Subject: Pallet shuttle for our rental fleet

We rent out deep-lane pallet racking and want our own battery pallet shuttle to go with it. It runs along the lane under the stored pallets, lifts one, carries it in either direction and sets it down. We need 200 a year. Customers' drivers move the units between lanes by forklift, and don't treat them gently.

Our racking is fixed. The shuttle runs on two ledges, each 60 mm wide, between upright webs 848 mm apart. Pallets rest with their underside 155 mm above those ledges. Re-used rails can leave gaps of up to 50 mm in ledge and web. Lanes are up to 40 m deep, dry, dusty, littered with splinters, and at 5 to 35 °C. People are kept out while a unit runs.

Pallets weigh up to 1,500 kg and measure 1,200 mm along the lane by 1,000 mm across, with bottom boards running across. Carry them at least 10 mm above the height at which they rest. A lift may take 4 s. We need 1.0 m/s empty and 0.7 m/s loaded, and 6 hours of work between charges from our 48 V chargers. The unit must weigh no more than 320 kg, for the small forklifts on some sites.

There must be an emergency stop at each end, and the unit must suit an assessment to EN ISO 3691-4. A dead unit has to be pulled out without anyone entering the lane. One fitter with hand tools should change a wheel or the battery within 30 minutes on site.

Our target is a works cost of €9,000 per unit at this volume.

The designer's answer:

## What the lane leaves

The pallet's underside is 155 mm above the ledge. I set the lowered top at 128 mm and the skirt 5 mm above the ledge. A 40 mm stroke brings the top to 168 mm, 13 mm above the pallet's rest height. The shuttle is 836 mm wide over its wheels, which leaves 6 mm to each web.

Load cases:

- **Full load:** (1,500 + 280) kg × 9.81 = 17.5 kN on the ledges.
- **Rail gap:** with a pair's outer wheel over the gap, the inner one carries the corner, 634 mm from the middle of the other pair: 17.5 / 2 × 347.5 / 634 = 4.8 kN. With the pallet 100 mm off centre along the lane it is 14.7 / 2 × 447.5 / 634 + 0.75 = 5.9 kN.
- **Lift:** 14.7 kN of pallet, plus about 0.5 kN of moving beams.

## Choices weighed at those limits

| Question | Taken | Rejected, and why |
|---|---|---|
| Wheels | Eight of 100 mm, in four pairs | Four of 100 mm: one can sink 50 − √(50² − 25²) = 6.7 mm into a 50 mm gap, and the skirt has 5 mm |
| Driven wheels | Four | Two: empty, they carry 690 N and grip with about 275 N at a friction of 0.4; 1 m/s² takes 335 N |
| Lift | Four cranks on two shafts, one motor | Four 20 mm hydraulic cylinders at 160 bar: strong enough, but they need flow division to stay level, and can leak on goods |
| Guidance | Wear discs on the wheel faces | Side rollers: 6 mm beside the wheel can't hold them, so they need openings in the skirt and mounts of their own |
| Chassis | Steel plates, dowelled and screwed | A weldment: 1.2 m long, to be machined after welding. Aluminium: lighter, but the mass limit doesn't need it and the cost target speaks against it |

## Two strips between the wheels

The pallet rests on two rubber-faced strips, 1,192 × 152 mm, centred 270.5 mm either side of the middle. Each lift shaft lies midway between the wheels of a pair, so the load goes down beside it. The battery, 300 × 346 × 112 mm, hangs in the middle bay.

Each crank has a 20 mm throw. Its roller runs in a hardened track of the strip's spine, which it both lifts and draws down, so no return spring is needed. At the dead centres the load asks no torque.

- **Need:** 15.2 kN × 0.020 m = 304 N m at mid stroke; an estimated 371 with the load on the strips' edges.
- **Motor and reducer:** 1.59 N m × 160 × 23/13 × 0.82 = 369 N m, with a 450 N m limit. The gearbox sees 304 × 13/23 = 172 N m of its 220, but 371 × 13/23 = 210 with the load on the strips' edges: too close to pass on an estimate, so that torque must be measured before release.
- **Chains:** 152 N m on a 46.6 mm radius is 3.3 kN, or 4.2 with the pallet 100 mm off centre; a duplex 08B breaks at 31.
- **Shaft:** 3.8 kN × 38 mm on the 25 mm crank seat gives 95 MPa, or about 120 with the pallet 100 mm off centre. Its limit, with keyway, clamp and twist, is still to be worked out.

Two posts guide each strip in PTFE-lined bushes. Aprons wall the strip in as it rises, against fingers and splinters.

## Driving on dusty rails

One gearmotor turns a cross shaft by chain, 12.5:1 in all. Three gears on each side take the drive to the pair's other wheel; their idler runs on the rear lift shaft, which would stand in the way of a second chain.

- **Need:** about 350 N rolling, plus 1,780 kg × 0.5 m/s² = 890 N: 62 N m at the wheels.
- **Motor:** 36 N m continuous, 108 peak. The 10:1 gearbox then gives 108 / 1.25 = 86 N m of its 100.
- **Wheel seat:** over a gap, 5.9 kN × 26 mm on 20 mm gives 195 MPa, against an estimated fatigue limit of 219. The 11% left has to cover jolts too: the seat must be tested, or made thicker.
- **Wheel bearing:** 5.9 kN × 176/143.5 = 7.2 kN on a 6205, against a static rating of 7.8. The 8% left is too little for jolts at a gap's edge: they must be measured, or a stronger bearing fitted.

The acetal hub discs stand 3 mm proud and leave 3 mm to each web. They are changed from outside.

## Pieces and processes for 200 a year

No chassis part needs a casting or press tool, which serves the cost target.

| Pieces | Material | Process, and what it asks |
|---|---|---|
| Side plates; inner plates and cross members | S235, 20 and 15 mm | Laser, then bored or faced: flat outlines, fits only where needed |
| Skirts, borders, panels, decks | DC01, 3 mm | Laser, skirts rolled, powder coated: edges broken first |
| Axles, drive and lift shafts | 42CrMo4 | Turned, seats ground: radii at loaded shoulders |
| Cranks | 42CrMo4 | Milled: bore and roller hole in one set-up |
| Wheel cores, tyres | C45, TPU | Turned; moulded on: knurl and grooves hold the tyre |
| Hub discs | Acetal | Turned from bar |
| Sprockets, gears | C45 | Turned, milled or hobbed, hardened |
| Strip plates, spines | S355, C45 | Laser; tracks milled, hardened, ground |
| Facings, cable bridges | NBR | Cut from sheet |
| Posts, guide blocks | Hardened shaft steel, C45 | Ground; milled |
| Trays, sensor and laser brackets | DX51D | Laser and bent |
| Light lenses | Acrylic | Bent hot |

Bought: gearmotors, drives, battery, switchgear, bearings, chains, cam followers, bushes, sensors, radios and screws.

## Power, stops and cables

A 48 V, 40 Ah pack feeds two servo drives. Lanes of 40 m rule out a trailing cable, so orders come by radio. Both stop buttons feed a two-channel relay, which opens the contactor, removes drive torque and cuts the brakes' only supply.

Many cables lie on the belly and pass rubber-lined notches in the cross members. None moves with the lift.

## Assembly and service

1. Build each lift shaft between its two cross members, and join both bays with the side plates.
2. Slide the axles in from outside, bearings already on.
3. Drop in the gearmotors, close the chains and level the cranks.
4. Fit guide blocks, posts and strips; screw the rollers in through ports in the side plates.
5. Add wheels, electrics, side covers, belly, battery, end panels and decks.

A wheel comes off after six disc screws and one end screw. The battery needs eight deck screws, four of its own and its plugs.

## Check against the brief

- **200 a year:** not shown; the processes suit it, but the working hours per unit have to be added up.
- **Lane of 848 mm:** met; 842 mm over the discs.
- **Under the pallet:** met; 128 mm at the top, 149 at the antenna wires.
- **50 mm gaps:** met; paired wheels are 122 mm apart, and the hub discs' flat faces, 59 mm across, span a gap in the web.
- **1,500 kg:** to be tested; the chains hold by the figures above, but the lift gearbox, lift shafts, wheel seats and wheel bearings are open, and the tyres are not worked out.
- **10 mm clear:** to be tested; 13 mm unloaded and about 11 after tyre squash, roller play and the strips' bending, but tyre wear and the sag of the pallet's edges beyond the strips come off that too. Both must be calculated before release, and the strips' facings thickened if they take over 1 mm: a longer throw would overload the lift gearbox.
- **Lift in 4 s:** met; 180° at 63°/s takes 2.9 s, which leaves 1.1 s for speeding up and slowing down.
- **Speed:** met; 1.26 m/s empty, 0.8 loaded.
- **6 hours at 48 V:** to be tested. 1,920 Wh / 6 h allows 320 W on average.
- **320 kg:** met; estimated 280.
- **40 m lanes:** radio range among steel to be tested.
- **Stops, EN ISO 3691-4:** a button at each end, met; assessment still to be done.
- **Dead unit:** to be tested empty, missed with a pallet up. A slot at each end takes a trolley's hook, but the brakes have no hand release, so it must be dragged with an estimated 0.6 kN when empty. With a pallet up, the four locked wheels carry 17.5 / 2 = 8.7 kN and can hold back 3.5 kN at a friction of 0.4, unless the motor's brake slips first, and the pallet can't be lowered by hand. Before any unit goes into a customer's lane, the travel motor needs a brake with a hand release that the trolley holds open from either end, so that the unit rolls out with its pallet still up. The model still lacks this brake and the trolley. Their room and cost have to be worked out, and the pull tested with 1,500 kg, also with the lift stopped just past 155 − 128 = 27 mm, where the rails still bear part of the pallet and it drags.
- **30-minute repairs:** to be tested.
- **Pallets of 1,200 × 1,000 mm:** met; the strips run under all but the last 4 mm at each end.
- **Dust, 5 to 35 °C:** to be tested; the bearings are sealed and the posts wiped, but chains and gears run open.
- **Forklift moves:** to be tested; from a flat floor they need bearers, as below.
- **€9,000:** not costed.

Still open: the belly pads, which keep the shuttle from sliding on forks, are only 3 mm above the wheels' tread, so on a flat floor it needs bearers before forks fit under; the buyer has to be asked whether every site can keep some. A raised post keeps only 14 mm in its lower bush, where the pressure needs a sum. A jammed lift can load its gearbox with 450 × 13/23 = 254 N m, above its 220. Either its maker consents, or the drive's limit comes down to 220 × 23/13 = 389 N m, little above the estimated 371.

design.py (build123d, millimetres) builds the pieces and their assembly, and ends with product, the parts list, where each made piece names the folder of its shop programs. Its other words: bodies: what moves as one, the first standing still; joins: how the copies of a body hold; joints: a tree, each at 0 in the pose drawn; loops: pins that close a linkage; couples: gears, screws, belts and cables; rolls: how it runs on the floor; cables: drawn only; order: each copy with the way it comes from, and how far; show: about six seconds of the product at work; along: threaded on before the wire is fixed; carries: the load of its use; yearly: how many are made in a year; spec: the ratings, loads, sizes and flows of such a product; drives: what moves each axis; tools: tool points with their payload. Part 1 of 4:

FILE: design.py
"""Two-way pallet shuttle: eight wheels in four pairs, two lifting strips, 1,500 kg."""
import math
from dataclasses import dataclass, replace
from functools import cache

from build123d import *


# ---------------------------------------------------------------- body and skin
LENGTH, WIDTH, HEIGHT, CORNER_R = 1200, 836, 128, 32
SKIN, SKIRT_LOW, SEAM = 3, 5, 0.5
EDGE_BREAK = 0.3  # on the cut edges of the skin's outer faces, before it is coated
END, SIDE, TOP = LENGTH / 2, WIDTH / 2, HEIGHT - SKIN
DECK_Y, BORDER_Y = 193, 348  # the strips lie between these
DECK_SEAM_X, DECK_SCREW_OFF, DECK_SCREW_Y = 473, 5.5, (-180, -75, 75, 180)
END_SEAM_Y, END_SCREW_OFF, END_SCREW_Z = 364, 5.5, (15, 118)
ARCH_R = 55
BAND_Z, BAND_H, BAND_END_Y, BAND_SLANT = 104, 18, 377, 9.5
BAND_X, DASH_X, TIP_X, TIP_H = 519, (514.5, 506), (502, 495), 12  # along the band's lower edge
GRILLE_Z, GRILLE_WINDOW, GRILLE_R, GRILLE_SCREWS = 86, (85, 47), 18, (84, 42)
GRILLE_PLATE, GRILLE_T, GRILLE_SLOT, GRILLE_PITCH, GRILLE_ANGLE = (98, 56), 3, 3, 7, 57
EYE_Z, EYE_WINDOW = 43, (34, 12)  # the slots of the rail sensors
READER_X, READER_Z, READER_FACE, READER_SCREWS = 149, 36, (83, 50), (76, 42)
ANTENNA_X, ANTENNA_Y, ANTENNA_FACE, WHIP_GAP, WHIP_H = 169, 401, (25, 10), 7, 21
PALLET_EYE_X, PALLET_EYE_HOLE = 409, 13
# Places on the end panels, positive to the right of one who faces the panel
CONTROL_Z, STOP_U, BUTTON_U, SWITCH_U, SOCKET_U, EYE_U = 82, 183, (67, 121), 13, -38, 7
LASER_U, LASER_Z, LASER_WINDOW = -102, 84, (30, 26)
RIB, RIB_L, RIB_Z = 10, 700, 61  # square bar behind each end panel
LENS_H, LENS_X = 24, 488
LUG_X, LUG_SIZE = (-170, 65), (30, 20, 10)
BELLY_T, BELLY_WING_X, PAD_SIZE, PAD_Y = 4, 222, (900, 100, 2), 220
TOW_X, TOW_SLOT = 565, (25, 60)  # under each end, for the hook of a rescue trolley
FLOOR = SKIRT_LOW + BELLY_T

# ---------------------------------------------------------------- chassis: its plates are machined loose, then dowelled and screwed together
PLATE, SIDE_T, SHIM_T = 15, 20, 1  # cross members and inner plates are faced to thickness; shims are picked from 0.5 to 1.5
SIDE_Y, INNER_Y, MID_X, CROSS_X = END_SEAM_Y - SIDE_T / 2, 217, 152, 484  # each plate's face toward the middle
SIDE_OUT, INNER_OUT, MID_OUT, CROSS_OUT, PANEL_X = SIDE_Y + SIDE_T, INNER_Y + PLATE, MID_X + PLATE, CROSS_X + PLATE, END - SKIN
SIDE_END = PANEL_X - SHIM_T  # the skirt drops over a side plate with a shim's room at each end
TROUGH_Z, RIDGE_Y = 112, 190  # plate tops under the strips; half width under the deck
SIDE_SCREW_Z, SIDE_DOWEL_Z, INNER_SCREW_Z, INNER_DOWEL_Z = (32, 62), (17, 73), (24, 96), (44, 76)
DOWEL_D, DOWEL_L, BOLT_SEAT = 6, 20, (14, 9)  # the counterbore for M8
# One dowel of a pair stands in a reamed hole, the other in a slot that points at it. The end members' dowels lie in slots along the lane: only its middle member places a bay.
DOWEL_FLOAT = 0.5  # each way, in a slot
PULL_D, PULL_SEAT_D = 6.01, 5.99  # a pull dowel, 6 m6, and its seat in a guide block, 6 N7
PULL_THREAD, PULL_DRILL = (4, 6), 10  # the size and depth of a pull dowel's thread, and the depth of its hole, ISO 8735
APRON_WAYS, APRON_WAY_Z = ((RIDGE_Y, 200), (341, SIDE_OUT)), 80  # notches in the cross members
SEAM_BAR, SEAM_BAR_Y = (40, 10), (-135, -30, 114)
LOOM_Y, LOOM_NOTCH, KEEL_NOTCH = 309, (48, 13), (100, 15)  # cable ways along the belly
BRIDGE_T, LOOM_WAY, KEEL_WAY, LINER_T = 10, (290, 328, 6), (-36, 36, 10), 2.5  # what the rubber in those ways leaves open
BELLY_SCREW_X, BELLY_SCREW_Y = (-560, -230, 0, 230, 560), (-70, 70)

# ---------------------------------------------------------------- wheels and travel drive
WHEEL_D, CORE_D, HUB_D, HUB_PCD = 100, 86, 63, 51
WHEEL_OUT, WHEEL_W = SIDE, 38  # flush with the skirt
# The hub discs guide the shuttle: they are acetal wear pads, and the only pieces that meet the rails' webs. Askew by all the lane's play (0.4 degrees),
# the skirt stays 2.1 off the web, and 0.8 with the discs worn out. Steering takes about 100 N on a disc: 0.03 MPa m/s at the loaded speed, where acetal bears 0.1.
HUB_T, HUB_PROUD, HUB_LEAD, HUB_SCREW_SEAT = 8, 3, 2, (6, 4.5)  # beyond the skirt, for a lane of 848 between the webs; the lead-in for rail joints
HUB_OUT = SIDE + HUB_PROUD
AXLE_Z, PAIR_X, PAIR_GAP = WHEEL_D / 2, 347.5, 122
NEAR_X, FAR_X = PAIR_X - PAIR_GAP / 2, PAIR_X + PAIR_GAP / 2
AXLE_X, AXLE_TURN = (-FAR_X, -NEAR_X, NEAR_X, FAR_X), (107, 82, 107, 80)
# ISO 606: pitch, roller, inner width, plate height, tooth width
CHAIN_08B, DUPLEX = (12.7, 8.51, 7.75, 11.8, 7), (0, 13.92)  # and the rows of 08B-2
# Sealed bearings 6205 and 6005: each inner ring is pressed on its shaft (k5), each outer ring slides in its seat (H7)
BORE, BEARING_D, BEARING_W, SMALL_D, SMALL_W, TIGHT_D = 25, 52, 15, 47, 12, 25.01
RING_D, SHOULDER_D = 32, SMALL_D + 0.5  # what may touch each ring; the 6005 passes the shoulder
BODY_D, NOSE_D, WHEEL_BORE, HUB_FIT, LEAD = 30, 22, 20, 0.02, 0.5  # shaft between its bearings, in a travel sprocket, and in a wheel or the coupling
WAIST_Y, WAIST_RAMP = (275, 347), 10  # an axle is NOSE_D thick where it passes a guide block
BOND_Z, BOND_W, BOND_DEPTH = (13, 33), 4, 1.5  # grooves that keep the tyre from walking off its core
WHEEL_SEAT, WASHER_D, WASHER_T, RECESS_D = 31, 32, 6, 34
WHEEL_SEAT_R = 1  # the radius at the root of a wheel's seat; it lies under the edge of the bearing, clear of the wheel
RETAINER_D, RETAINER_BORE, RETAINER_T, RETAINER_PCD = 78, 45, 4, 63
ACCESS_D, PORT_COVER, PORT_SCREWS = 36, (42, 68, 3), 56  # a key reaches each crank's roller through the side plate
KEYS = {"Nose key": (6, 6, 22), "Coupling key": (6, 6, 18), "Drive key": (6, 6, 28), "Gear key": (8, 7, 18), "Crank key": (8, 7, 25), "Output key": (8, 7, 63), "Lift key": (12, 8, 36)}  # DIN 6885 A
KEY_SINK, KEY_RISE = {6: 3.5, 8: 4, 12: 5}, {6: 2.8, 8: 3.3, 12: 3.3}  # keyway depths in shaft and hub, DIN 6885
SHAFT_GAP, COUPLING_D, COUPLING_L = 26, 42, 72  # a pair gear passes between the two drive shafts
COUPLING_SCREW_Y, COUPLING_SCREW_Z = 14, (19.5, 30.5)  # four M5 on each shaft, their heads inside its outline: it passes the travel motor at 3.3
MOTOR_X, MOTOR_Z, TRAVEL_Y, LIFT_Y = 222.2, 66, 134, 107  # middle of each gearbox's flange
FLANGE, PILOT_D, FLANGE_PCD, OUTPUT_COLLAR = 90, 70, 100, 7
TRAVEL_RATIO, LIFT_RATIO = 10, 160
BRACKET_Z, BRACKET_SCREW_Z, BRACKET_ARCH = (18, 114), (46, 86), (270, 382, 89)
SHIM_W, SPARE_SHIMS = 20, 3  # each spare one, moved to the bracket's outer end, takes 2 mm of slack out of the chain
# The wheels of a pair are geared together through an idler that runs on the rear lift shaft, so nothing is tensioned; the teeth are greased
# 27 N m at peak is 1.0 kN on a tooth: 140 MPa at its root and 710 on its flank, which is hardened and bears 1,100.
MODULE, PRESSURE_ANGLE, BACKLASH, PAIR_TEETH, IDLER_TEETH, IDLER_SHIFT = 2, 20, 0.1, 27, 36, -0.09  # each gear's teeth are thinner by the backlash
PAIR_Y, PAIR_HUB_D, PAIR_FACE, PAIR_SCREW_Z = 195, 44, (8.5, 20.5), 4.5  # a pair gear's inner face, and from it its teeth and set screw
IDLER_LIP, IDLER_TIGHT, SPACER_T = (50, 2), 0.02, 6  # the bearing is pressed into the idler up to a lip, which faces the inner plate

# ---------------------------------------------------------------- lift
STROKE, LIFT_Z, LIFT_D, NECK_Y, NECK_D = 40, 65, 40, 190, 35  # the neck passes under the apron
LIFT_BORE, LIFT_BEARING_D, LIFT_BEARING_W, LIFT_TIGHT_D, LIFT_RING_D = 30, 55, 13, 30.01, 37  # sealed bearings 6006, and what may touch their inner rings
NECK_R, JOURNAL_R, CRANK_SEAT_R = 1.5, 1, 2  # the radii at a lift shaft's shoulders
FLOAT = 0.25  # between each lift bearing and its retainer
THROW = STROKE / 2
STRIP_Y, STRIP_SIZE, STRIP_R = (DECK_Y + BORDER_Y) / 2, (1192, 152), 8
STRIP_T, FACING_T = 10, 2
STRIP_Z = HEIGHT - FACING_T - STRIP_T
APRON_T, APRON_Z, APRON_SCREW_X = 2, TOP - STROKE, (-560, -280, 0, 280, 560)  # raised, it still reaches the deck's underside
POST_X, POST_Y, DISC_D, DISC_PCD = 446, 312.5, 53, 30
DISC_T, POST_D, POST_L, POST_PLAY, SPIGOT_D, SPIGOT_H = 8, 40, 100, 0.25, 16, 3  # the play lets one end of a strip lead by 2.5
# The posts' spigots place a strip, so that its rollers stay clear of their tracks' ends: one stands in a reamed hole, the other in a slot that points at it.
SPIGOT_PLAY, POST_FLOAT = 0.1, 0.75  # in the hole, and each way along the slot
GUIDE_Z, GUIDE_H, GUIDE_W, GUIDE_NOSE, GUIDE_STEP, GUIDE_SCREW_Y, GUIDE_SCREW_Z = 40, 74, 58, (25, 30), 24, 20, (8, 62)
BUSH_D, BUSH_L, BUSH_TIGHT, WIPER_D, WIPER_T = 44, 30, 0.04, 50, 4  # wrapped bushes to ISO 3547, two in a block
STUD_D, STUD_L, STUD_PLAIN, ROLLER_D, ROLLER_W, SLOT_PLAY = 12, 25, 12, 32, 15, 0.15  # cam follower KR 32
CRANK_Y, CRANK_BORE, CRANK_LEAD, CRANK_R, CRANK_TIP_R = INNER_OUT - FLOAT, 25, 1.5, 22, 14
PINCH_Y, PINCH_EAR, PINCH_SEAT, PINCH_SLIT = 20.5, 32, (18, 10), 2  # an M10 across a slit clamps each crank
CRANK_T = STRIP_Y - PLATE / 2 - 1 - CRANK_Y
CRANK_NOSE = CRANK_T - STUD_L
SPINE_Z, SPINE_END, YOKE_W, YOKE_Z, LIP_X = 70, 575, 88, 16, 3  # the lower lip of a track ends LIP_X past its middle
TOE_X, TOE_Z, TOE_H, LEG_X = MID_OUT + 4, 18, 10, (179, 197)  # the flag of the lift switches
SPINE_SCREW_X = (-560, -420, -280, -140, 0, 140, 280, 420, 560)
LOCK_D, LOCK_L, LOCK_SCREWS = 53, 32, 8  # the locking bush of the timing sprocket
SHOE_R, SHOE_Z, SHOE_SIZE, SADDLE_Z = 40, 82.5, (44, 40, 30), 14  # its lowest point is set 12 further down as the long chain wears
PAD_D, PAD_H, PAD_FLOOR, PAD_Z, JACK_L = 12, 7, 3, 8, 30  # thrust pad DIN 6311 on a grub screw DIN 6332
CHAIN_WAY_Y, FRONT_WAYS_Z, REAR_WAYS_Z = (157, 194), ((27, 47), (58, 105)), ((0, 36), (APRON_WAY_Z, HEIGHT + 9))  # for the long chain's strands

# ---------------------------------------------------------------- electrics
BATTERY, BATTERY_Y, BATTERY_Z, EAR_Y, EAR_Z, EAR_W, EAR_T = (300, 346, 112), -16, 11, (-80, 120), 108, 30, 4
PLUG_Y, PLUG_NOTCH = 58, (56, 104)
UNIT_Z, UNIT_SCREW, DRIVE_Y, DRIVE_SIZE, DRIVE_SCREW, UNIT_Y = 65, 40, -47, (110, 68, 46), 48, (90, 138)
WINDOW_Y, WINDOW_Z, WINDOW = 40, 74, (44, 56)
RESISTOR_SIZE, RESISTOR_SCREWS, RESISTOR_Z = (136, 24, 14), 160, 98
TRAY_T, TRAY_SIZE, TRAY_DROP, TRAY_SCREW_Y, TRAY_SCREW_Z = 3, (96, 360), 24, (-170, 170), 20
EYE_SIZE, EYE_SCREWS = (32, 11, 20), 25.4
TRAY_Z = EYE_Z - EYE_SIZE[1] / 2  # the rail sensors stand on it
LASER_SIZE, LASER_SCREWS = (44, 30, 32), (-38, -18)  # from its lens
LASER_TILT = 8  # its beam meets the face of a stored pallet from 0.5 m ahead, and the load on it from 1.5 m
STAND_X, STAND_SIZE, STAND_FOOT, STAND_SCREWS = 564, (52, 40), 22, (24, 14)
BOARD_SIZE, BOARD_T, BOARD_X, BOARD_Y, BOARD_SCREWS, STANDOFF_H = (220, 64), 1.6, 538, 40, (105, 27), 10
BOARD_Z = TRAY_Z - TRAY_T + STANDOFF_H
SHELF_W, SHELF_L, SHELF_DROP, SHELF_SCREWS, SHELF_SCREW_Z = 40, 39, 22, 24, 22
# The board's keyed headers, in two rows: x, y and poles
HEADERS = {"near light": (513, -52, 2), "near pallet": (513, -39, 3), "side sensor": (513, -25, 3), "lift switch": (513, -11, 3), "sounder": (513, 2, 2),
           "reader": (513, 17, 4), "far pallet": (513, 116, 3), "far light": (513, 130, 2), "radio": (548, -54, 4), "laser": (548, -38, 3),
           "end stop": (548, -23, 3), "drive": (548, -6, 4), "bus": (548, 12, 4), "supply": (548, 30, 2), "battery": (548, 50, 4),
           "start": (548, BUTTON_U[0], 2), "safety": (548, 94, 3), "rail end": (548, 110, 3)}
SOUNDER_SIZE, SOUNDER_SCREWS = (70, 42, 30), 84
RADIO_X, RADIO_SIZE, RADIO_SCREWS = 118, (50, 36, 32), 60
# The rail laser looks out of an end panel's slot, askew, at a rail's web 1.1 m ahead of the leading axle. Where the web is missing for over 100, or an end stop stands in the beam,
# or its wire breaks, the shuttle slows to 0.2 m/s: with 50 ms to react that takes 740 loaded (0.8 m/s, 0.5 m/s2) and 940 empty (1.26 m/s, 1 m/s2).
RAIL_LASER_SIZE, RAIL_LASER_SCREWS, RAIL_LASER_X, RAIL_LASER_TURN = (26, 11, 14), 19, 584, 25
RAIL_END_X, RAIL_END_Z, RAIL_END_SIZE, RAIL_END_SCREWS = -565, 45, (30, 44, 28), 30  # it looks down on the other rail 156 ahead of the axle, and from 0.2 m/s stops the shuttle in 50
LIGHT_X, LIGHT_Z, LIGHT_SCREWS = 545, 112, 70
PALLET_EYE_L, PALLET_WAY_Z, WAY_D, GROMMET = 25, 90, 16, (6, 10)
WAY_X, WAY_Z = (62, 182, -530), 76  # the cables pass under the aprons
SIDE_WAYS = [(WAY_X[0], EYE_Z), (WAY_X[0], WAY_Z), (WAY_X[1], READER_Z), (WAY_X[1], WAY_Z), (WAY_X[2], RAIL_END_Z), (-LIGHT_X, WAY_Z), (LIGHT_X, WAY_Z)]  # cable holes in a side plate

THREADS = {3: (0.5, 2.5, 3.4), 4: (0.7, 3.3, 4.5), 5: (0.8, 4.2, 5.5), 6: (1, 5, 6.6), 8: (1.25, 6.8, 9), 10: (1.5, 8.5, 11)}  # pitch, tap drill, clearance
UP, DOWN, FOOT = (0, 0, 1), (0, 0, -1), (Align.CENTER, Align.CENTER, Align.MIN)
HEAD = (Align.CENTER, Align.CENTER, Align.MAX)


# ================================================================ features that many pieces share
@dataclass(frozen=True)
class Holes:
    """Like holes: what they are for, their mouths, the way that the drill goes, and their sizes."""
    name: str
    at: list
    along: tuple
    d: float
    depth: float
    through: bool = True
    tap: float = 0
    tap_depth: float = 0
    pitch: float = 0
    countersink: float = 0
    counterbore: tuple = ()
    ream: bool = False


def tapped(name, size, depth, at, along=DOWN):
    pitch, core, _ = THREADS[size]
    return Holes(name, at, along, core, depth + 3 * pitch, False, size, depth, pitch)


def tapped_through(name, size, thick, at, along=DOWN, fine=0):
    pitch, core = (fine, size - fine) if fine else THREADS[size][:2]
    return Holes(name, at, along, core, thick, True, size, thick, pitch)


def clearance(name, size, thick, at, along=DOWN):
    return Holes(name, at, along, THREADS[size][2], thick)


def countersunk(name, size, thick, at, along=DOWN):
    return replace(clearance(name, size, thick, at, along), countersink=2.24 * size)  # ISO 10642


def counterbored(name, thick, at):
    return replace(clearance(name, 8, thick, at), counterbore=BOLT_SEAT)


def reamed(name, at, along=DOWN, thick=0):
    """For dowels: through that thickness, or blind."""
    return Holes(name, at, along, DOWEL_D, thick or DOWEL_L / 2 + 2, bool(thick), ream=True)


def dowel_slots(level=(), upright=()):
    """Slots as wide as a dowel, along x and along y."""
    with BuildSketch() as slots:
        for points, turn in ((level, 0), (upright, 90)):
            for at in points:
                with Locations(at):
                    SlotCenterToCenter(2 * DOWEL_FLOAT, DOWEL_D, rotation=turn)
    return slots.sketch


def grid(xs, ys, z):
    return [(x, y, z) for x in xs for y in ys]


def both(size):
    return -size, size


def ring(pcd, count, z, start=0, x=0, y=0):
    turns = [math.radians(start + 360 * k / count) for k in range(count)]
    return [(x + pcd / 2 * math.cos(t), y + pcd / 2 * math.sin(t), z) for t in turns]


def half_section(points):
    """The outline of a round piece, as (radius, z)."""
    with BuildSketch(Plane.XZ) as section:
        Polygon(*points, align=None)
    return section.sketch


def mouths(holes):
    """Where the screws of these holes sit, in the piece."""
    return [Location(Plane(at, z_dir=-Vector(holes.along))) for at in holes.at]


def drill(*sets):
    """Cuts the holes into the piece that is being built."""
    for holes in sets:
        r, wall = holes.d / 2, []
        if holes.countersink:
            wall = [(holes.countersink / 2, 1), (holes.countersink / 2, 0), (r, r - holes.countersink / 2)]
        elif holes.counterbore:
            wall = [(holes.counterbore[0] / 2, 1), (holes.counterbore[0] / 2, -holes.counterbore[1]), (r, -holes.counterbore[1])]
        elif holes.tap and not holes.through:
            wall = [(holes.tap / 2, 1), (holes.tap / 2, -holes.tap_depth), (r, -holes.tap_depth)]
        else:
            r = (holes.tap or holes.d) / 2
            wall = [(r, 1)]
        tip = holes.depth + (0 if holes.through else 0.6 * r)
        section = Face(Wire.make_polygon([(u, 0, w) for u, w in [(0, 1), *wall, (r, -holes.depth), (0, -tip)]]))
        with Locations(*mouths(holes)):
            add(Solid.revolve(section, 360, Axis.Z), mode=Mode.SUBTRACT)


def bore(d, top, depth, at):
    """A fitting bore, with a lead-in at its mouth."""
    section = Face(Wire.make_polygon([(0, 0, 0), (d / 2 + LEAD, 0, 0), (d / 2, 0, -LEAD), (d / 2, 0, -depth), (0, 0, -depth)]))
    with Locations(*[(x, y, top) for x, y in at]):
        add(Solid.revolve(section, 360, Axis.Z), mode=Mode.SUBTRACT)


def through_bore(d, thick, at):
    """A fitting bore, with a lead-in at both ends."""
    r = d / 2
    section = Face(Wire.make_polygon([(0, 0, 0), (r + LEAD, 0, 0), (r, 0, LEAD), (r, 0, thick - LEAD), (r + LEAD, 0, thick), (0, 0, thick)]))
    with Locations(*at):
        add(Solid.revolve(section, 360, Axis.Z), mode=Mode.SUBTRACT)


def keyseat(d, z, key):
    """The seat of a key in a shaft of diameter d, facing +X."""
    w, _, length = KEYS[key]
    with BuildSketch(Plane.YZ.offset(d / 2 - KEY_SINK[w])) as seat:
        with Locations((0, z)):
            SlotOverall(length, w, rotation=90)
    return seat.sketch


def keyway(d, w):
    """The keyway of a hub with bore d, facing +X."""
    with BuildSketch() as way:
        Rectangle(d / 2 + KEY_RISE[w], w, align=(Align.MIN, Align.CENTER))
    return way.sketch


def over_key(hub, d, w, z):
    """The hole of a set screw, through a hub on to its key."""
    return tapped_through("set screw", 6, hub / 2 - d / 2 - KEY_RISE[w] + 0.5, [(hub / 2, 0, z)], (-1, 0, 0))


def cut_out(*boxes, radius=0):
    """Takes rectangles (x0, x1, y0, y1) out of the sketch that is being drawn."""
    for x0, x1, y0, y1 in boxes:
        with Locations(((x0 + x1) / 2, (y0 + y1) / 2)):
            if radius:
                RectangleRounded(abs(x1 - x0), abs(y1 - y0), radius, mode=Mode.SUBTRACT)
            else:
                Rectangle(abs(x1 - x0), abs(y1 - y0), mode=Mode.SUBTRACT)


def end_holes(name, ends, screw_z, dowel_z):
    """Two screws and two dowels in each milled end of a plate: the screws' holes first."""
    ways = [(x, (way, 0, 0)) for x, way in zip(ends, (1, -1))]
    return ([tapped(name, 8, 17, grid([x], screw_z, PLATE / 2), way) for x, way in ways]
            + [reamed(f"{name} dowels", grid([x], dowel_z, PLATE / 2), way) for x, way in ways])


# ================================================================ chassis: plates are drawn flat, y being the height over the rail
CROSS_MIDDLES = [s * (x + PLATE / 2) for s in (-1, 1) for x in (MID_X, CROSS_X)]
WHEEL_SEATS = [(x, AXLE_Z) for x in AXLE_X]
PORT_Z = LIFT_Z - THROW
SIDE_MIDDLE = SIDE_T / 2
FRAME_BOLTS = counterbored("cross members", SIDE_T, grid(CROSS_MIDDLES, SIDE_SCREW_Z, SIDE_T))
DOWEL_SLOTS = [(x, z) for x in both(CROSS_X + PLATE / 2) for z in SIDE_DOWEL_Z]
MIDDLE_DOWEL_SLOTS = [(x, SIDE_DOWEL_Z[1]) for x in both(MID_X + PLATE / 2)]
SIDE_FACE_HOLES = [
    FRAME_BOLTS, reamed("middle members' dowels", grid(both(MID_X + PLATE / 2), SIDE_DOWEL_Z[:1], SIDE_T), thick=SIDE_T),
    tapped("retainers", 4, 10, [p for x in AXLE_X for p in ring(RETAINER_PCD, 4, SIDE_T, 45, x, AXLE_Z)]),
    tapped("sounder, radio and sensor bracket", 4, 10, grid([*both(SOUNDER_SCREWS / 2), *[RADIO_X + x for x in both(RADIO_SCREWS / 2)]], [GRILLE_Z], SIDE_T)
           + grid(both(SHELF_SCREWS / 2), [SHELF_SCREW_Z], SIDE_T)),
    tapped("reader, lights, rail end sensor and port covers", 3, 9, grid([READER_X + x for x in both(READER_SCREWS[0] / 2)], [READER_Z + z for z in both(READER_SCREWS[1] / 2)], SIDE_T)
           + grid([x + u for x in both(LIGHT_X) for u in both(LIGHT_SCREWS / 2)], [LIGHT_Z], SIDE_T)
           + grid([RAIL_END_X], [RAIL_END_Z + z for z in both(RAIL_END_SCREWS / 2)], SIDE_T)
           + grid(both(PAIR_X), [PORT_Z + z for z in both(PORT_SCREWS / 2)], SIDE_T)),
    Holes("cable ways", [(x, z, SIDE_T) for x, z in SIDE_WAYS], DOWN, WAY_D, SIDE_T),
    Holes("ways of the pallet sensors' cables", grid(both(PALLET_EYE_X), [PALLET_WAY_Z], 0), UP, WAY_D, 13, False)]
SIDE_EDGE_HOLES = [
    tapped("belly", 4, 11, [(x, FLOOR, SIDE_MIDDLE) for x in BELLY_SCREW_X], (0, 1, 0)),
    *[tapped("end panel and skirt", 3, 9, [(s * SIDE_END, z, SIDE_MIDDLE + u) for z in END_SCREW_Z for u in both(END_SCREW_OFF)], (-s, 0, 0)) for s in (-1, 1)],
    tapped_through("pallet sensors", 8, TOP - PALLET_WAY_Z - WAY_D / 4, [(x, TOP, SIDE_MIDDLE) for x in both(PALLET_EYE_X)], (0, -1, 0), fine=1)]


def side_plate_blank():
    with BuildSketch() as blank:
        with Locations((0, (FLOOR + TOP) / 2)):
            Rectangle(2 * SIDE_END, TOP - FLOOR)
        with Locations(*[(x, PORT_Z) for x in both(PAIR_X)]):
            Circle(ACCESS_D / 2, mode=Mode.SUBTRACT)
        with Locations(*WHEEL_SEATS):
            Circle(SHOULDER_D / 2, mode=Mode.SUBTRACT)
    return blank.sketch


def make_side_plate():
    with BuildPart() as plate:
        extrude(side_plate_blank(), SIDE_T)
        bore(BEARING_D, SIDE_T, BEARING_W, WHEEL_SEATS)
        extrude(dowel_slots(DOWEL_SLOTS, MIDDLE_DOWEL_SLOTS), SIDE_T, mode=Mode.SUBTRACT)
        drill(*SIDE_FACE_HOLES, *SIDE_EDGE_HOLES)
    return plate.part


def make_end_shim():
    """Slid between a side plate's end and the skirt, before the end panel goes on."""
    with BuildPart() as shim:
        with BuildSketch():
            with Locations((0, FLOOR)):
                Rectangle(SIDE_T, TOP - FLOOR, align=(Align.CENTER, Align.MIN))
            with Locations(*grid(both(END_SCREW_OFF), END_SCREW_Z, 0)):
                Circle(2, mode=Mode.SUBTRACT)
        extrude(amount=SHIM_T)
    return shim.part


PORT_HOLES = countersunk("side plate", 3, PORT_COVER[2], grid([0], both(PORT_SCREWS / 2), PORT_COVER[2]))


def port_cover_blank():
    with BuildSketch() as blank:
        RectangleRounded(*PORT_COVER[:2], 10)
    return blank.sketch


def make_port_cover():
    """Shuts the side plate between two wheels, and keeps fingers from the crank."""
    with BuildPart() as cover:
        extrude(port_cover_blank(), PORT_COVER[2])
        drill(PORT_HOLES)
    return cover.part


INNER_ENDS, LIFT_SEAT = (MID_OUT, CROSS_X), (PAIR_X, LIFT_Z)
INNER_HOLES = [
    tapped_through("retainer", 4, PLATE, ring(RETAINER_PCD, 4, PLATE, 45, *LIFT_SEAT)),
    tapped_through("brake resistor", 6, PLATE, grid([PAIR_X + x for x in both(RESISTOR_SCREWS / 2)], [RESISTOR_Z], PLATE))]
INNER_END_HOLES = end_holes("cross member", INNER_ENDS, INNER_SCREW_Z, INNER_DOWEL_Z)


def inner_plate_blank(stock=0):
    with BuildSketch() as blank:
        with Locations((sum(INNER_ENDS) / 2, (FLOOR + TROUGH_Z) / 2)):
            Rectangle(CROSS_X - MID_OUT + 2 * stock, TROUGH_Z - FLOOR)
    return blank.sketch


def make_inner_plate():
    """Alike on both faces, so that one piece serves all four corners."""
    with BuildPart() as plate:
        extrude(inner_plate_blank(), PLATE)
        through_bore(SMALL_D, PLATE, WHEEL_SEATS[2:])
        through_bore(LIFT_BEARING_D, PLATE, [LIFT_SEAT])
        drill(*INNER_HOLES, *INNER_END_HOLES)
    return plate.part


def cross_member_blank(ridge, stock):
    """What both kinds of cross member have: the ridge under the deck, and ways for spines, aprons and looms."""
    with BuildSketch() as blank:
        with Locations((0, (FLOOR + TROUGH_Z) / 2)):
            Rectangle(2 * (SIDE_Y + stock), TROUGH_Z - FLOOR)
        with Locations((0, (FLOOR + ridge) / 2)):
            Rectangle(2 * RIDGE_Y, ridge - FLOOR)
        with Locations(*[(y, SPINE_Z - 3) for y in both(STRIP_Y)]):
            RectangleRounded(PLATE + 6, HEIGHT, 3, align=(Align.CENTER, Align.MIN), mode=Mode.SUBTRACT)
        cut_out(*[(s * y0, s * y1, APRON_WAY_Z, 2 * HEIGHT) for s in (-1, 1) for y0, y1 in APRON_WAYS], radius=3)
        with Locations(*[(y, FLOOR) for y in both(LOOM_Y)]):
            RectangleRounded(LOOM_NOTCH[0], 2 * LOOM_NOTCH[1], 8, mode=Mode.SUBTRACT)
    return blank.sketch


BRACKET_Y, INNER_MIDDLES = [-(y + PLATE / 2) for y in (TRAVEL_Y, LIFT_Y)], both(INNER_Y + PLATE / 2)
BRACKET_BOLTS = clearance("motor bracket", 8, PLATE, grid(BRACKET_Y, BRACKET_SCREW_Z, PLATE))
FLUSH_BOLTS = countersunk("motor bracket", 8, PLATE, grid(BRACKET_Y, BRACKET_SCREW_Z, 0), UP)  # beside the battery
PLATE_BOLTS = clearance("inner plates", 8, PLATE, grid(INNER_MIDDLES, INNER_SCREW_Z, PLATE))
CROSS_END_HOLES = end_holes("side plate", both(SIDE_Y), SIDE_SCREW_Z, SIDE_DOWEL_Z)
INNER_DOWEL_SLOTS = [(y, INNER_DOWEL_Z[1]) for y in INNER_MIDDLES]
CROSS_HOLES = [PLATE_BOLTS, reamed("inner plates' dowels", grid(INNER_MIDDLES, INNER_DOWEL_Z[:1], PLATE), thick=PLATE), *CROSS_END_HOLES,
               tapped("belly", 4, 11, [(y, FLOOR, PLATE / 2) for y in BELLY_SCREW_Y], (0, 1, 0))]
SHOE_Y = sum(CHAIN_WAY_Y) / 2
MIDDLE_MEMBER_HOLES = [
    *CROSS_HOLES, FLUSH_BOLTS, tapped("battery", 6, 14, [(y, EAR_Z, PLATE / 2) for y in EAR_Y], (0, -1, 0)),
    tapped_through("shoe screw", 6, TOP - FRONT_WAYS_Z[1][1], [(-SHOE_Y, TOP, PLATE / 2)], (0, -1, 0)),
    tapped_through("lift switch", 8, PLATE, grid([STRIP_Y], [TOE_Z, TOE_Z + STROKE], PLATE), fine=1)]


def middle_member_blank(stock=0):
    """The long chain passes one half of it at the front, under the finger that holds the shoe, and the other half at the rear."""
    with BuildSketch() as blank:
        add(cross_member_blank(TOP, stock))
        cut_out(*[(y - EAR_W / 2 - 0.5, y + EAR_W / 2 + 0.5, EAR_Z, HEIGHT) for y in EAR_Y])
        with Locations((PLUG_Y, PLUG_NOTCH[1])):
            RectangleRounded(PLUG_NOTCH[0], HEIGHT, 8, align=(Align.CENTER, Align.MIN), mode=Mode.SUBTRACT)
        with Locations((0, FLOOR)):
            RectangleRounded(KEEL_NOTCH[0], 2 * KEEL_NOTCH[1], 8, mode=Mode.SUBTRACT)
        cut_out(*[(-CHAIN_WAY_Y[1], -CHAIN_WAY_Y[0], *way) for way in FRONT_WAYS_Z], (*CHAIN_WAY_Y, *REAR_WAYS_Z[0]),
                (CHAIN_WAY_Y[0], APRON_WAYS[0][1], *REAR_WAYS_Z[1]), radius=3)
    return blank.sketch


def make_middle_member():
    with BuildPart() as member:
        extrude(middle_member_blank(), PLATE)
        extrude(dowel_slots(upright=INNER_DOWEL_SLOTS), PLATE, mode=Mode.SUBTRACT)
        drill(*MIDDLE_MEMBER_HOLES)
    return member.part


SEAM_BAR_Z = TOP - SEAM_BAR[1]
GUIDE_DOWEL_Z = sum(GUIDE_SCREW_Z) / 2
GUIDE_BOLT_Y = [y + u for y in both(POST_Y) for u in both(GUIDE_SCREW_Y)]
GUIDE_BOLTS = clearance("guide blocks", 8, PLATE, grid(GUIDE_BOLT_Y, [GUIDE_Z + z for z in GUIDE_SCREW_Z], PLATE))
GUIDE_DOWELS = reamed("guide block dowels", grid(both(POST_Y + GUIDE_SCREW_Y), [GUIDE_Z + GUIDE_DOWEL_Z], PLATE), thick=PLATE)
GUIDE_DOWEL_SLOTS = [(y, GUIDE_Z + GUIDE_DOWEL_Z) for y in both(POST_Y - GUIDE_SCREW_Y)]
END_MEMBER_HOLES = [
    *CROSS_HOLES, BRACKET_BOLTS, GUIDE_BOLTS, GUIDE_DOWELS,
    tapped_through("drive and switchgear", 4, PLATE, grid([DRIVE_Y - DRIVE_SCREW, DRIVE_Y + DRIVE_SCREW, *UNIT_Y], [UNIT_Z + z for z in both(UNIT_SCREW)], PLATE)),
    tapped_through("tray", 4, PLATE, grid(TRAY_SCREW_Y, [TRAY_SCREW_Z], PLATE)),
    tapped("seam bar", 6, 12, [(y, SEAM_BAR_Z, PLATE / 2) for y in SEAM_BAR_Y], (0, -1, 0))]


def end_member_blank(stock=0):
    with BuildSketch() as blank:
        add(cross_member_blank(SEAM_BAR_Z, stock))
        with Locations((WINDOW_Y, WINDOW_Z)):
            RectangleRounded(*WINDOW, 10, mode=Mode.SUBTRACT)
    return blank.sketch


def make_end_member():
    with BuildPart() as member:
        extrude(end_member_blank(), PLATE)
        extrude(dowel_slots(GUIDE_DOWEL_SLOTS, INNER_DOWEL_SLOTS), PLATE, mode=Mode.SUBTRACT)
        drill(*END_MEMBER_HOLES)
    return member.part


def bridge(middle, notch, way):
    """Lines a cable notch, and holds the loom flat on the belly."""
    with BuildPart() as liner:
        with BuildSketch():
            with Locations((middle, FLOOR)):
                RectangleRounded(notch[0], 2 * notch[1], 8)
            cut_out((-WIDTH, WIDTH, -HEIGHT, FLOOR))
            with Locations(((way[0] + way[1]) / 2, FLOOR)):
                RectangleRounded(way[1] - way[0], 2 * way[2], 1, mode=Mode.SUBTRACT)
        extrude(amount=BRIDGE_T)
    return liner.part


def make_loom_bridge():
    return bridge(LOOM_Y, LOOM_NOTCH, LOOM_WAY)


def make_keel_bridge():
    return bridge(0, KEEL_NOTCH, KEEL_WAY)


def make_window_liner():
    with BuildPart() as liner:
        with BuildSketch():
            RectangleRounded(*WINDOW, 10)
            RectangleRounded(WINDOW[0] - 2 * LINER_T, WINDOW[1] - 2 * LINER_T, 10 - LINER_T, mode=Mode.SUBTRACT)
        extrude(amount=PLATE)
    return liner.part


SEAM_BAR_X = CROSS_OUT - SEAM_BAR[0] / 2
SEAM_BAR_HOLES = [
    countersunk("cross member", 6, SEAM_BAR[1], grid([CROSS_X + PLATE / 2 - SEAM_BAR_X], SEAM_BAR_Y, SEAM_BAR[1])),
    tapped_through("decks", 3, SEAM_BAR[1], grid([DECK_SEAM_X + u - SEAM_BAR_X for u in both(DECK_SCREW_OFF)], DECK_SCREW_Y, SEAM_BAR[1]))]


def make_seam_bar():
    with BuildPart() as bar:
        Box(SEAM_BAR[0], 2 * RIDGE_Y, SEAM_BAR[1], align=FOOT)
        drill(*SEAM_BAR_HOLES)
    return bar.part


# ================================================================ skin
LUG_Y = SIDE - SKIN - LUG_SIZE[1] / 2
BELLY_POINTS = [(x, -END_SEAM_Y) for x in BELLY_SCREW_X] + [(x, -LUG_Y) for x in LUG_X] + [(x + PLATE / 2, y) for x in (MID_X, CROSS_X) for y in BELLY_SCREW_Y]
BELLY_HOLES = countersunk("chassis and skirts", 4, BELLY_T, [(s * x, s * y, 0) for s in (1, -1) for x, y in BELLY_POINTS], UP)


def belly_blank():
    with BuildSketch() as blank:
        RectangleRounded(2 * PANEL_X - 1, 2 * SIDE_OUT, 3)
        RectangleRounded(2 * BELLY_WING_X, 2 * (SIDE - SKIN) - 1, 3)
        with Locations(*[(x, 0) for x in both(TOW_X)]):
            RectangleRounded(*TOW_SLOT, 8, mode=Mode.SUBTRACT)
    return blank.sketch


def make_belly_plate():
    with BuildPart() as belly:
        extrude(belly_blank(), BELLY_T)
        drill(BELLY_HOLES)
    return belly.part


def make_belly_pad():
    """Keeps the shuttle from sliding on a truck's forks."""
    with BuildPart() as pad:
        with BuildSketch():
            RectangleRounded(*PAD_SIZE[:2], 10)
        extrude(amount=PAD_SIZE[2])
    return pad.part


GRILLE_HOLES = countersunk("grille", 3, SKIN, grid(both(GRILLE_SCREWS[0] / 2), [GRILLE_Z + z for z in both(GRILLE_SCREWS[1] / 2)], SKIN))
SKIRT_END_HOLES = [countersunk("side plate", 3, SKIN, [(s * END, z, END_SEAM_Y + END_SCREW_OFF - SIDE + SKIN) for z in END_SCREW_Z], (-s, 0, 0)) for s in (-1, 1)]


def skirt_openings(band_end):
    """Wheel arches, light bands out to band_end, and the three windows."""
    with BuildSketch() as openings:
        with Locations(*WHEEL_SEATS):
            Circle(ARCH_R)
        with Locations(*[(x, 0) for x in both(PAIR_X)]):
            Rectangle(PAIR_GAP + 2 * ARCH_R, AXLE_Z, align=(Align.CENTER, Align.MIN))
        low, high = BAND_Z, BAND_Z + BAND_H
        band = [(BAND_X, low), (band_end, low), (band_end, high), (BAND_X - BAND_SLANT, high)]
        dash = [(DASH_X[1], low), (DASH_X[0], low), (DASH_X[0] - BAND_SLANT, high), (DASH_X[1] - BAND_SLANT, high)]
        tip = [(TIP_X[1], low), (TIP_X[0], low), (TIP_X[1], low + TIP_H)]
        for shape in (band, dash, tip):
            Polygon(*shape, align=None)
            Polygon(*[(-x, z) for x, z in reversed(shape)], align=None)
        with Locations((0, GRILLE_Z)):
            RectangleRounded(*GRILLE_WINDOW, GRILLE_R)
        with Locations((0, EYE_Z)):
            RectangleRounded(*EYE_WINDOW, 1)
        with Locations((READER_X, READER_Z)):
            Rectangle(READER_FACE[0] + 1, READER_FACE[1] + 1)
    return openings.sketch


def make_skirt():
    """One strip, rolled round both corners; z = 0 is its inner face."""
    with BuildPart() as skirt:
        with BuildSketch(Plane.XZ.offset(-SKIRT_LOW)):
            with Locations((0, SKIN - SIDE)):
                RectangleRounded(LENGTH, WIDTH, CORNER_R)
                RectangleRounded(LENGTH - 2 * SKIN, WIDTH - 2 * SKIN, CORNER_R - SKIN, mode=Mode.SUBTRACT)
            cut_out((-LENGTH, LENGTH, -LENGTH, END_SEAM_Y + SEAM / 2 - SIDE + SKIN))
        extrude(amount=SKIRT_LOW - TOP)
        extrude(Plane.XY.offset(SKIN) * skirt_openings(END + 1), BAND_END_Y - SIDE, dir=UP, mode=Mode.SUBTRACT)
        drill(GRILLE_HOLES, *SKIRT_END_HOLES)
    return skirt.part


def make_border():
    """The top beside a strip; y = 0 is its outer edge."""
    with BuildPart() as border:
        with BuildSketch() as plan:
            Rectangle(LENGTH, SIDE - BORDER_Y, align=(Align.CENTER, Align.MIN))
            fillet(plan.vertices().group_by(Axis.Y)[0], CORNER_R)
            with Locations(*[(x, SIDE - END_SEAM_Y) for x in both(PALLET_EYE_X)]):
                Circle(PALLET_EYE_HOLE / 2, mode=Mode.SUBTRACT)
            with Locations((ANTENNA_X, SIDE - ANTENNA_Y)):
                Rectangle(ANTENNA_FACE[0] - 2, ANTENNA_FACE[1] - 2, mode=Mode.SUBTRACT)
        extrude(amount=SKIN)
    return border.part


LUG_HOLE = tapped_through("belly", 4, LUG_SIZE[2], [(0, 0, LUG_SIZE[2])])


def make_skirt_lug():
    with BuildPart() as lug:
        Box(*LUG_SIZE, align=FOOT)
        drill(LUG_HOLE)
    return lug.part


GRILLE_TAPS = tapped_through("skirt", 3, GRILLE_T, grid(both(GRILLE_SCREWS[0] / 2), both(GRILLE_SCREWS[1] / 2), GRILLE_T))


def grille_blank():
    with BuildSketch() as slots:
        with GridLocations(GRILLE_PITCH, 0, 14, 1):
            Rectangle(GRILLE_PLATE[0], GRILLE_SLOT, rotation=GRILLE_ANGLE)
        RectangleRounded(GRILLE_WINDOW[0] + 1, GRILLE_WINDOW[1] + 1, GRILLE_R, mode=Mode.INTERSECT)
    with BuildSketch() as blank:
        RectangleRounded(*GRILLE_PLATE, 4)
        add(slots.sketch, mode=Mode.SUBTRACT)
    return blank.sketch


def make_grille():
    with BuildPart() as grille:
        extrude(grille_blank(), GRILLE_T)
        drill(GRILLE_TAPS)
    return grille.part


LENS_R = CORNER_R - SKIN
LENS_LEGS = (END - CORNER_R - LENS_X, SIDE - CORNER_R - SIDE_OUT - SEAM)  # along the side and along the end


def make_lens():
    """Opal strip behind a light band, drawn about the centre of the corner."""
    with BuildPart() as lens:
        with BuildSketch():
            with Locations((LENS_R - END, LENS_R - END)):
                RectangleRounded(LENGTH, LENGTH, LENS_R)
                RectangleRounded(LENGTH - 2 * SKIN, LENGTH - 2 * SKIN, LENS_R - SKIN, mode=Mode.SUBTRACT)
            with Locations((-LENS_LEGS[0], -LENS_LEGS[1])):
                Rectangle(END, END, align=Align.MIN, mode=Mode.INTERSECT)
        extrude(amount=LENS_H / 2, both=True)
    return lens.part


PANEL_HOLES = countersunk("side plates", 3, SKIN, grid(both(END_SEAM_Y - END_SCREW_OFF), END_SCREW_Z, SKIN))
SMALL_BARREL, LARGE_BARREL = 16, 22  # panel holes to IEC 60947-5-1, 0.3 larger


def panel_blank(controls):
    with BuildSketch() as blank:
        with Locations((0, (SKIRT_LOW + TOP) / 2)):
            Rectangle(2 * END_SEAM_Y - SEAM, TOP - SKIRT_LOW)
        with Locations((LASER_U, LASER_Z)):
            RectangleRounded(*LASER_WINDOW, 1, mode=Mode.SUBTRACT)
        with Locations((EYE_U, EYE_Z)):
            RectangleRounded(EYE_WINDOW[0] - 3, EYE_WINDOW[1] - 1, 1, mode=Mode.SUBTRACT)
        for u, barrel in controls:
            with Locations((u, CONTROL_Z)):
                Circle((barrel + 0.3) / 2, mode=Mode.SUBTRACT)
    return blank.sketch


REAR_CONTROLS = [(STOP_U, SMALL_BARREL)]
FRONT_CONTROLS = REAR_CONTROLS + [(SWITCH_U, SMALL_BARREL)] + [(u, LARGE_BARREL) for u in (*BUTTON_U, SOCKET_U)]


def make_front_panel():
    with BuildPart() as panel:
        extrude(panel_blank(FRONT_CONTROLS), SKIN)
        drill(PANEL_HOLES)
    return panel.part


def make_rear_panel():
    with BuildPart() as panel:
        extrude(panel_blank(REAR_CONTROLS), SKIN)
        drill(PANEL_HOLES)
    return panel.part


def make_panel_rib():
    """Carries the push on the stop button and the pull on the charging plug to the panel's ends."""
    with BuildPart() as rib:
        Box(RIB_L, RIB, RIB, align=HEAD)
    return rib.part


DECK_HOLES = countersunk("seam bars", 3, SKIN, grid(both(DECK_SEAM_X - DECK_SCREW_OFF), DECK_SCREW_Y, SKIN))
COVER_HOLES = countersunk("seam bar", 3, SKIN, grid([DECK_SCREW_OFF], DECK_SCREW_Y, SKIN))


def make_deck():
    with BuildPart() as deck:
        Box(2 * DECK_SEAM_X - SEAM, 2 * DECK_Y, SKIN, align=FOOT)
        drill(DECK_HOLES)
    return deck.part


def make_service_cover():
    """x = 0 is the middle of its seam with the deck."""
    with BuildPart() as cover:
        with Locations((SEAM / 2, 0)):
            Box(END - DECK_SEAM_X - SEAM / 2, 2 * DECK_Y, SKIN, align=(Align.MIN, Align.CENTER, Align.MIN))
        drill(COVER_HOLES)
    return cover.part


# ================================================================ wheels: z = 0 is the outer face of the side plate
CORE_IN, CORE_OUT = WHEEL_OUT - WHEEL_W - SIDE_OUT, WHEEL_OUT - SIDE_OUT
HUB_Z, HUB_SEAT_D, TYRE_EDGE = HUB_OUT - HUB_T - SIDE_OUT, HUB_D + 0.2, 1.5
CORE_HOLES = tapped("hub disc", 3, 8, ring(HUB_PCD, 6, HUB_Z))
HUB_HOLES = replace(clearance("wheel", 3, HUB_T, ring(HUB_PCD, 6, HUB_T)), counterbore=HUB_SCREW_SEAT)
CORE_BACK = [(RING_D / 2, 0), (RING_D / 2, CORE_IN), (CORE_D / 2, CORE_IN)]
CORE_INSIDE = [(HUB_SEAT_D / 2, CORE_OUT), (HUB_SEAT_D / 2, HUB_Z), (RECESS_D / 2, HUB_Z), (RECESS_D / 2, WHEEL_SEAT), (WHEEL_BORE / 2, WHEEL_SEAT)]

CORE_RIM = [(CORE_D / 2 - sunk, z + u) for z in BOND_Z for sunk, u in ((0, 0), (BOND_DEPTH, 0), (BOND_DEPTH, BOND_W), (0, BOND_W))]


def make_wheel_core():
    with BuildPart() as core:
        revolve(half_section([(WHEEL_BORE / 2, LEAD), (WHEEL_BORE / 2 + LEAD, 0), *CORE_BACK, *CORE_RIM, (CORE_D / 2, CORE_OUT), *CORE_INSIDE]), Axis.Z)
        extrude(keyway(WHEEL_BORE, 6), WHEEL_SEAT, mode=Mode.SUBTRACT)
        drill(CORE_HOLES)
    return core.part


def make_tyre():
    """Polyurethane, bonded to the knurled core as it is moulded, then turned true."""
    r, flank = WHEEL_D / 2, WHEEL_D / 2 - TYRE_EDGE
    with BuildPart() as tyre:
        revolve(half_section([(CORE_D / 2, CORE_IN), (flank, CORE_IN), (r, CORE_IN + TYRE_EDGE),
                              (r, CORE_OUT - TYRE_EDGE), (flank, CORE_OUT), (CORE_D / 2, CORE_OUT), *CORE_RIM[::-1]]), Axis.Z)
    return tyre.part


def make_hub_disc():
    """The recess of the core takes its drag. Its screws lie 1.5 under the face, and it is changed when 1 has worn off."""
    with BuildPart() as disc:
        Cylinder(HUB_D / 2, HUB_T, align=FOOT)
        chamfer(disc.edges().group_by(Axis.Z)[-1], HUB_LEAD)
        drill(HUB_HOLES)
    return disc.part


WASHER_HOLE = countersunk("end screw", 8, WASHER_T, [(0, 0, WASHER_T)])


def make_end_washer():
    with BuildPart() as washer:
        Cylinder(WASHER_D / 2, WASHER_T, align=FOOT)
        drill(WASHER_HOLE)
    return washer.part


RETAINER_HOLES = countersunk("plate", 4, RETAINER_T, ring(RETAINER_PCD, 4, RETAINER_T, 45))


def make_retainer():
    with BuildPart() as retainer:
        with BuildSketch():
            Circle(RETAINER_D / 2)
            Circle(RETAINER_BORE / 2, mode=Mode.SUBTRACT)
        extrude(amount=RETAINER_T)
        drill(RETAINER_HOLES)
    return retainer.part


# ================================================================ sprockets and chains
@dataclass(frozen=True)
class Sprocket:
    chain: tuple
    teeth: int
    bore: float
    key: float  # the keyway's width, if it has one
    hub: float
    length: float
    rows: tuple = (0,)  # where each row of teeth begins
    screw: float = 0  # height of the set screw over the key

    @property
    def pitch_r(self):
        return self.chain[0] / 2 / math.sin(math.pi / self.teeth)

    @property
    def tip_r(self):
        return round(self.pitch_r + 0.35 * self.chain[1], 1)

    @property
    def groove_r(self):
        """Between two rows, clear of the chain's plates."""
        return math.floor(self.pitch_r * math.cos(math.pi / self.teeth) - self.chain[3] / 2 - 0.5)

    @property
    def middle(self):
        """Where the middle of its chain runs."""
        return (self.rows[0] + self.rows[-1] + self.chain[4]) / 2

    @property
    def outside(self):
        """The turned blank from z = 0 up; the teeth are eased at their tips to enter the chain."""
        w, r, hub, points = self.chain[4], self.tip_r, self.hub / 2, []
        for z in self.rows:
            before, after = hub if z == self.rows[0] else self.groove_r, hub if z == self.rows[-1] else self.groove_r
            points += [(before, z)] * (z > 0) + [(r - 3, z), (r, z + 1), (r, z + w - 1), (r - 3, z + w), (after, z + w)]
        return [(hub, 0)] * (self.rows[0] > 0) + points + [(hub, self.length)]

    @property
    def set_screw(self):
        return over_key(self.hub, self.bore, self.key, self.screw)


MOTOR_SPROCKET = Sprocket(CHAIN_08B, 12, NOSE_D, 6, 35, 31)
TRAVEL_CHAIN_Y = TRAVEL_Y + OUTPUT_COLLAR + MOTOR_SPROCKET.length - MOTOR_SPROCKET.middle
DRIVE_SPROCKET_Y = TRAVEL_CHAIN_Y - CHAIN_08B[4] / 2
DRIVE_SPROCKET = Sprocket(CHAIN_08B, 15, NOSE_D, 6, 42, PAIR_Y - DRIVE_SPROCKET_Y, screw=18)
TWIN_SPROCKET = Sprocket(CHAIN_08B, 13, BORE, 8, 38, 36, DUPLEX)  # two of them, one behind the other
LIFT_SPROCKET = Sprocket(CHAIN_08B, 23, LIFT_D, 12, 62, 42, DUPLEX, screw=31)
TIMING_SPROCKET = Sprocket(CHAIN_08B, 23, LOCK_D, 0, 78, LOCK_L, DUPLEX)  # locked on the rear shaft with all four cranks level
TWIN_Y = [LIFT_Y + OUTPUT_COLLAR + k * TWIN_SPROCKET.length for k in (1, 2)]  # their outer faces
SHORT_CHAIN_Y, LONG_CHAIN_Y = [y - TWIN_SPROCKET.middle for y in TWIN_Y]
LIFT_SPROCKET_Y = SHORT_CHAIN_Y - LIFT_SPROCKET.middle


def tooth_gap(wheel):
    """One gap to ISO 606, about +X: the flank's tip, its middle and its foot, and the bottom of the roller's seat."""
    pitch, roller = wheel.chain[:2]
    seat, step = round(0.505 * roller + 0.1, 2), 360 / wheel.teeth
    here = Vector(wheel.pitch_r, 0)
    next_roller = here.rotate(Axis.Z, step)
    flank = pitch - seat
    back = (here - next_roller).normalized() * flank
    swing = math.degrees(math.acos((wheel.pitch_r ** 2 + flank ** 2 - (wheel.tip_r + 0.5) ** 2) / (2 * wheel.pitch_r * flank))) - (90 - step / 2)
    return [next_roller + back.rotate(Axis.Z, swing * share) for share in (1, 0.5, 0)] + [here - Vector(seat, 0)]


def sprocket(wheel):
    tip, middle, foot, bottom = tooth_gap(wheel)
    other = lambda p: Vector(p.X, -p.Y)
    with BuildSketch() as gap:
        with BuildLine():
            ThreePointArc(tip, middle, foot)
            ThreePointArc(foot, bottom, other(foot))
            ThreePointArc(other(foot), other(middle), other(tip))
            Polyline(other(tip), other(tip) + Vector(3, 0), tip + Vector(3, 0), tip)
        make_face()
    r = wheel.bore / 2
    with BuildPart() as toothed:
        revolve(half_section([(r, wheel.length - LEAD), (r, LEAD), (r + LEAD, 0), *wheel.outside, (r + LEAD, wheel.length)]), Axis.Z)
        with BuildSketch():
            with PolarLocations(0, wheel.teeth):
                add(gap.sketch)
        extrude(amount=wheel.length, dir=UP, mode=Mode.SUBTRACT)
        if wheel.key:
            extrude(keyway(wheel.bore, wheel.key), wheel.length, mode=Mode.SUBTRACT)
        if wheel.screw:
            drill(wheel.set_screw)
    return toothed.part


def make_drive_sprocket():
    return sprocket(DRIVE_SPROCKET)


def make_lift_sprocket():
    return sprocket(LIFT_SPROCKET)


def make_motor_sprocket():
    return sprocket(MOTOR_SPROCKET)


def make_twin_sprocket():
    return sprocket(TWIN_SPROCKET)


def make_timing_sprocket():
    return sprocket(TIMING_SPROCKET)


def timed(given, wheel, near, way):
    """The wheel (x, z, sprocket) with its turn, the nearest to near at which the strand between it and the given one is whole pitches long.
    Going round anticlockwise, that strand leaves the given wheel (way = 1) or meets it (-1)."""
    a, b = (given, wheel)[::way]
    between = Vector(b[0] - a[0], b[1] - a[1])
    slant = math.acos((a[2].pitch_r - b[2].pitch_r) / between.length)
    touch, span = math.degrees(math.atan2(between.Y, between.X) - slant), between.length * math.sin(slant) / wheel[2].chain[0]
    tooth = 360 / wheel[2].teeth
    turn = touch + tooth * ((given[3] - touch) * given[2].teeth / 360 - way * span)
    return *wheel, turn + tooth * round((near - turn) / tooth)


def chain_line(wheels):
    """The pitch line round wheels (x, z, radius), anticlockwise; a negative radius presses on the chain from outside."""
    spans = []
    for (x0, z0, r0), (x1, z1, r1) in zip(wheels, wheels[1:] + wheels[:1]):
        way = Vector(x1 - x0, z1 - z0)
        out = way.normalized().rotate(Axis.Z, -math.degrees(math.acos((r0 - r1) / way.length)))
        spans.append((Vector(x0, z0) + out * r0, Vector(x1, z1) + out * r1))
    with BuildLine() as line:
        for (a, b), (c, _) in zip(spans, spans[1:] + spans[:1]):
            Line(a, b)
            TangentArc(b, c, tangent=b - a)
    return line.wire()


def chain_pins(wheels, shoes=()):
    """Rollers lie in the gaps of the sprockets (x, z, sprocket, turn), and a pitch apart along the strands between."""
    line, pitch = chain_line([(x, z, wheel.pitch_r) for x, z, wheel, _ in wheels] + list(shoes)), wheels[0][2].chain[0]
    gaps = [Vector(p) for x, z, wheel, turn in wheels for p in ring(2 * wheel.pitch_r, wheel.teeth, 0, turn, x, z)]
    seated = sorted(line.param_at_point(line.closest_points(p)[0]) for p in gaps if line.distance_to(p) < 0.001)
    pins = []
    for a, b in zip(seated, [*seated[1:], seated[0] + 1]):
        links = round((b - a) * line.length / pitch)
        pins += [line.position_at((a + (b - a) * k / links) % 1) for k in range(links)]
    return pins


def chain(wheels, shoes=()):
    """A roller chain in the XY plane; the plates beside and between its rows are drawn as bands"""
    wheel = wheels[0][2]
    pitch, roller, inner, height, _ = wheel.chain
    pins, spread = chain_pins(wheels, shoes), wheel.rows[-1] - wheel.rows[0]
    with BuildSketch() as plates:
        for a, b in zip(pins, pins[1:] + pins[:1]):
            with Locations(Location((a + b) / 2, math.degrees(math.atan2((b - a).Y, (b - a).X)))):
                Rectangle((b - a).length, 0.7 * height)
        with Locations(*pins):
            Circle(PLATE_R * pitch)
    with BuildPart() as loop:
        for side in (-1, 1):
            extrude(Plane.XY.offset(side * (spread + inner) / 2) * plates.sketch, 0.4 * inner, dir=(0, 0, side))
        if spread:
            extrude(plates.sketch, (spread - inner) / 2, both=True)
        with Locations(*pins):
            Cylinder(roller / 2, spread + inner)
    return loop.part


PLATE_R = 0.45  # of a pitch, round each pin
SHOE_X = -MID_X - PLATE / 2
DRIVEN = (NEAR_X, AXLE_Z, DRIVE_SPROCKET, AXLE_TURN[2])
TRAVEL_WHEELS = [timed(DRIVEN, (MOTOR_X, MOTOR_Z, MOTOR_SPROCKET), 90, -1), DRIVEN]
# The pallet hangs on the short chain's upper strand and on the long chain's lower one
FRONT_WHEEL = (-PAIR_X, LIFT_Z, LIFT_SPROCKET, 90)
TWIN_WHEEL = timed(FRONT_WHEEL, (-MOTOR_X, MOTOR_Z, TWIN_SPROCKET), 90, -1)
REAR_WHEEL = timed(TWIN_WHEEL, (PAIR_X, LIFT_Z, TIMING_SPROCKET), 90, 1)
SHOE_ARC = (SHOE_X, SHOE_Z + SHOE_R, -SHOE_R - PLATE_R * CHAIN_08B[0])


def make_travel_chain():
    return chain(TRAVEL_WHEELS)


def make_short_lift_chain():
    return chain([FRONT_WHEEL, TWIN_WHEEL])


def make_long_lift_chain():
    return chain([TWIN_WHEEL, REAR_WHEEL], [SHOE_ARC])


PAD_SEAT_D = PAD_D - 0.1


def shoe_outline():
    with BuildSketch() as outline:
        with Locations((0, SHOE_R)):
            Circle(SHOE_R)
        Rectangle(*SHOE_SIZE[:2], align=(Align.CENTER, Align.MIN), mode=Mode.INTERSECT)
        fillet(outline.vertices().filter_by(lambda v: abs(v.X) > SHOE_SIZE[0] / 2 - 1), 3)
    return outline.sketch


def saddle():
    with BuildSketch() as room:
        with Locations((0, SADDLE_Z)):
            RectangleRounded(PLATE + 0.5, SHOE_SIZE[1], 5, align=(Align.CENTER, Align.MIN))
    return room.sketch


def make_chain_shoe():
    """Rides astride the middle member, and is jacked down on the long chain's slack strand; it hangs on the screw's pad, which is pressed into it."""
    with BuildPart() as shoe:
        extrude(shoe_outline(), SHOE_SIZE[2])
        extrude(saddle(), SHOE_SIZE[2], mode=Mode.SUBTRACT)
        with BuildSketch(Plane.XZ.offset(-PAD_Z)):
            with Locations((0, SHOE_SIZE[2] / 2)):
                Circle(PAD_SEAT_D / 2)
        extrude(amount=-SHOE_SIZE[1], mode=Mode.SUBTRACT)
    return shoe.part


BRACKET_ENDS, PILOT_SEAT_D = (MID_OUT + SPARE_SHIMS * SHIM_T, CROSS_X - SHIM_T), PILOT_D + 0.05
FLANGE_BOLTS = counterbored("gearbox", PLATE, ring(FLANGE_PCD, 4, PLATE, 45, MOTOR_X, MOTOR_Z))
BRACKET_TAP, BRACKET_DRILL = 17, 19.5  # deep enough with all spare shims moved; the inner end's drill stops short of the gearbox's seat
BRACKET_HOLES = [tapped("cross member", 8, BRACKET_TAP, grid([x], BRACKET_SCREW_Z, PLATE / 2), (way, 0, 0)) for x, way in zip(BRACKET_ENDS, (1, -1))]
BRACKET_HOLES[0] = replace(BRACKET_HOLES[0], depth=BRACKET_DRILL)
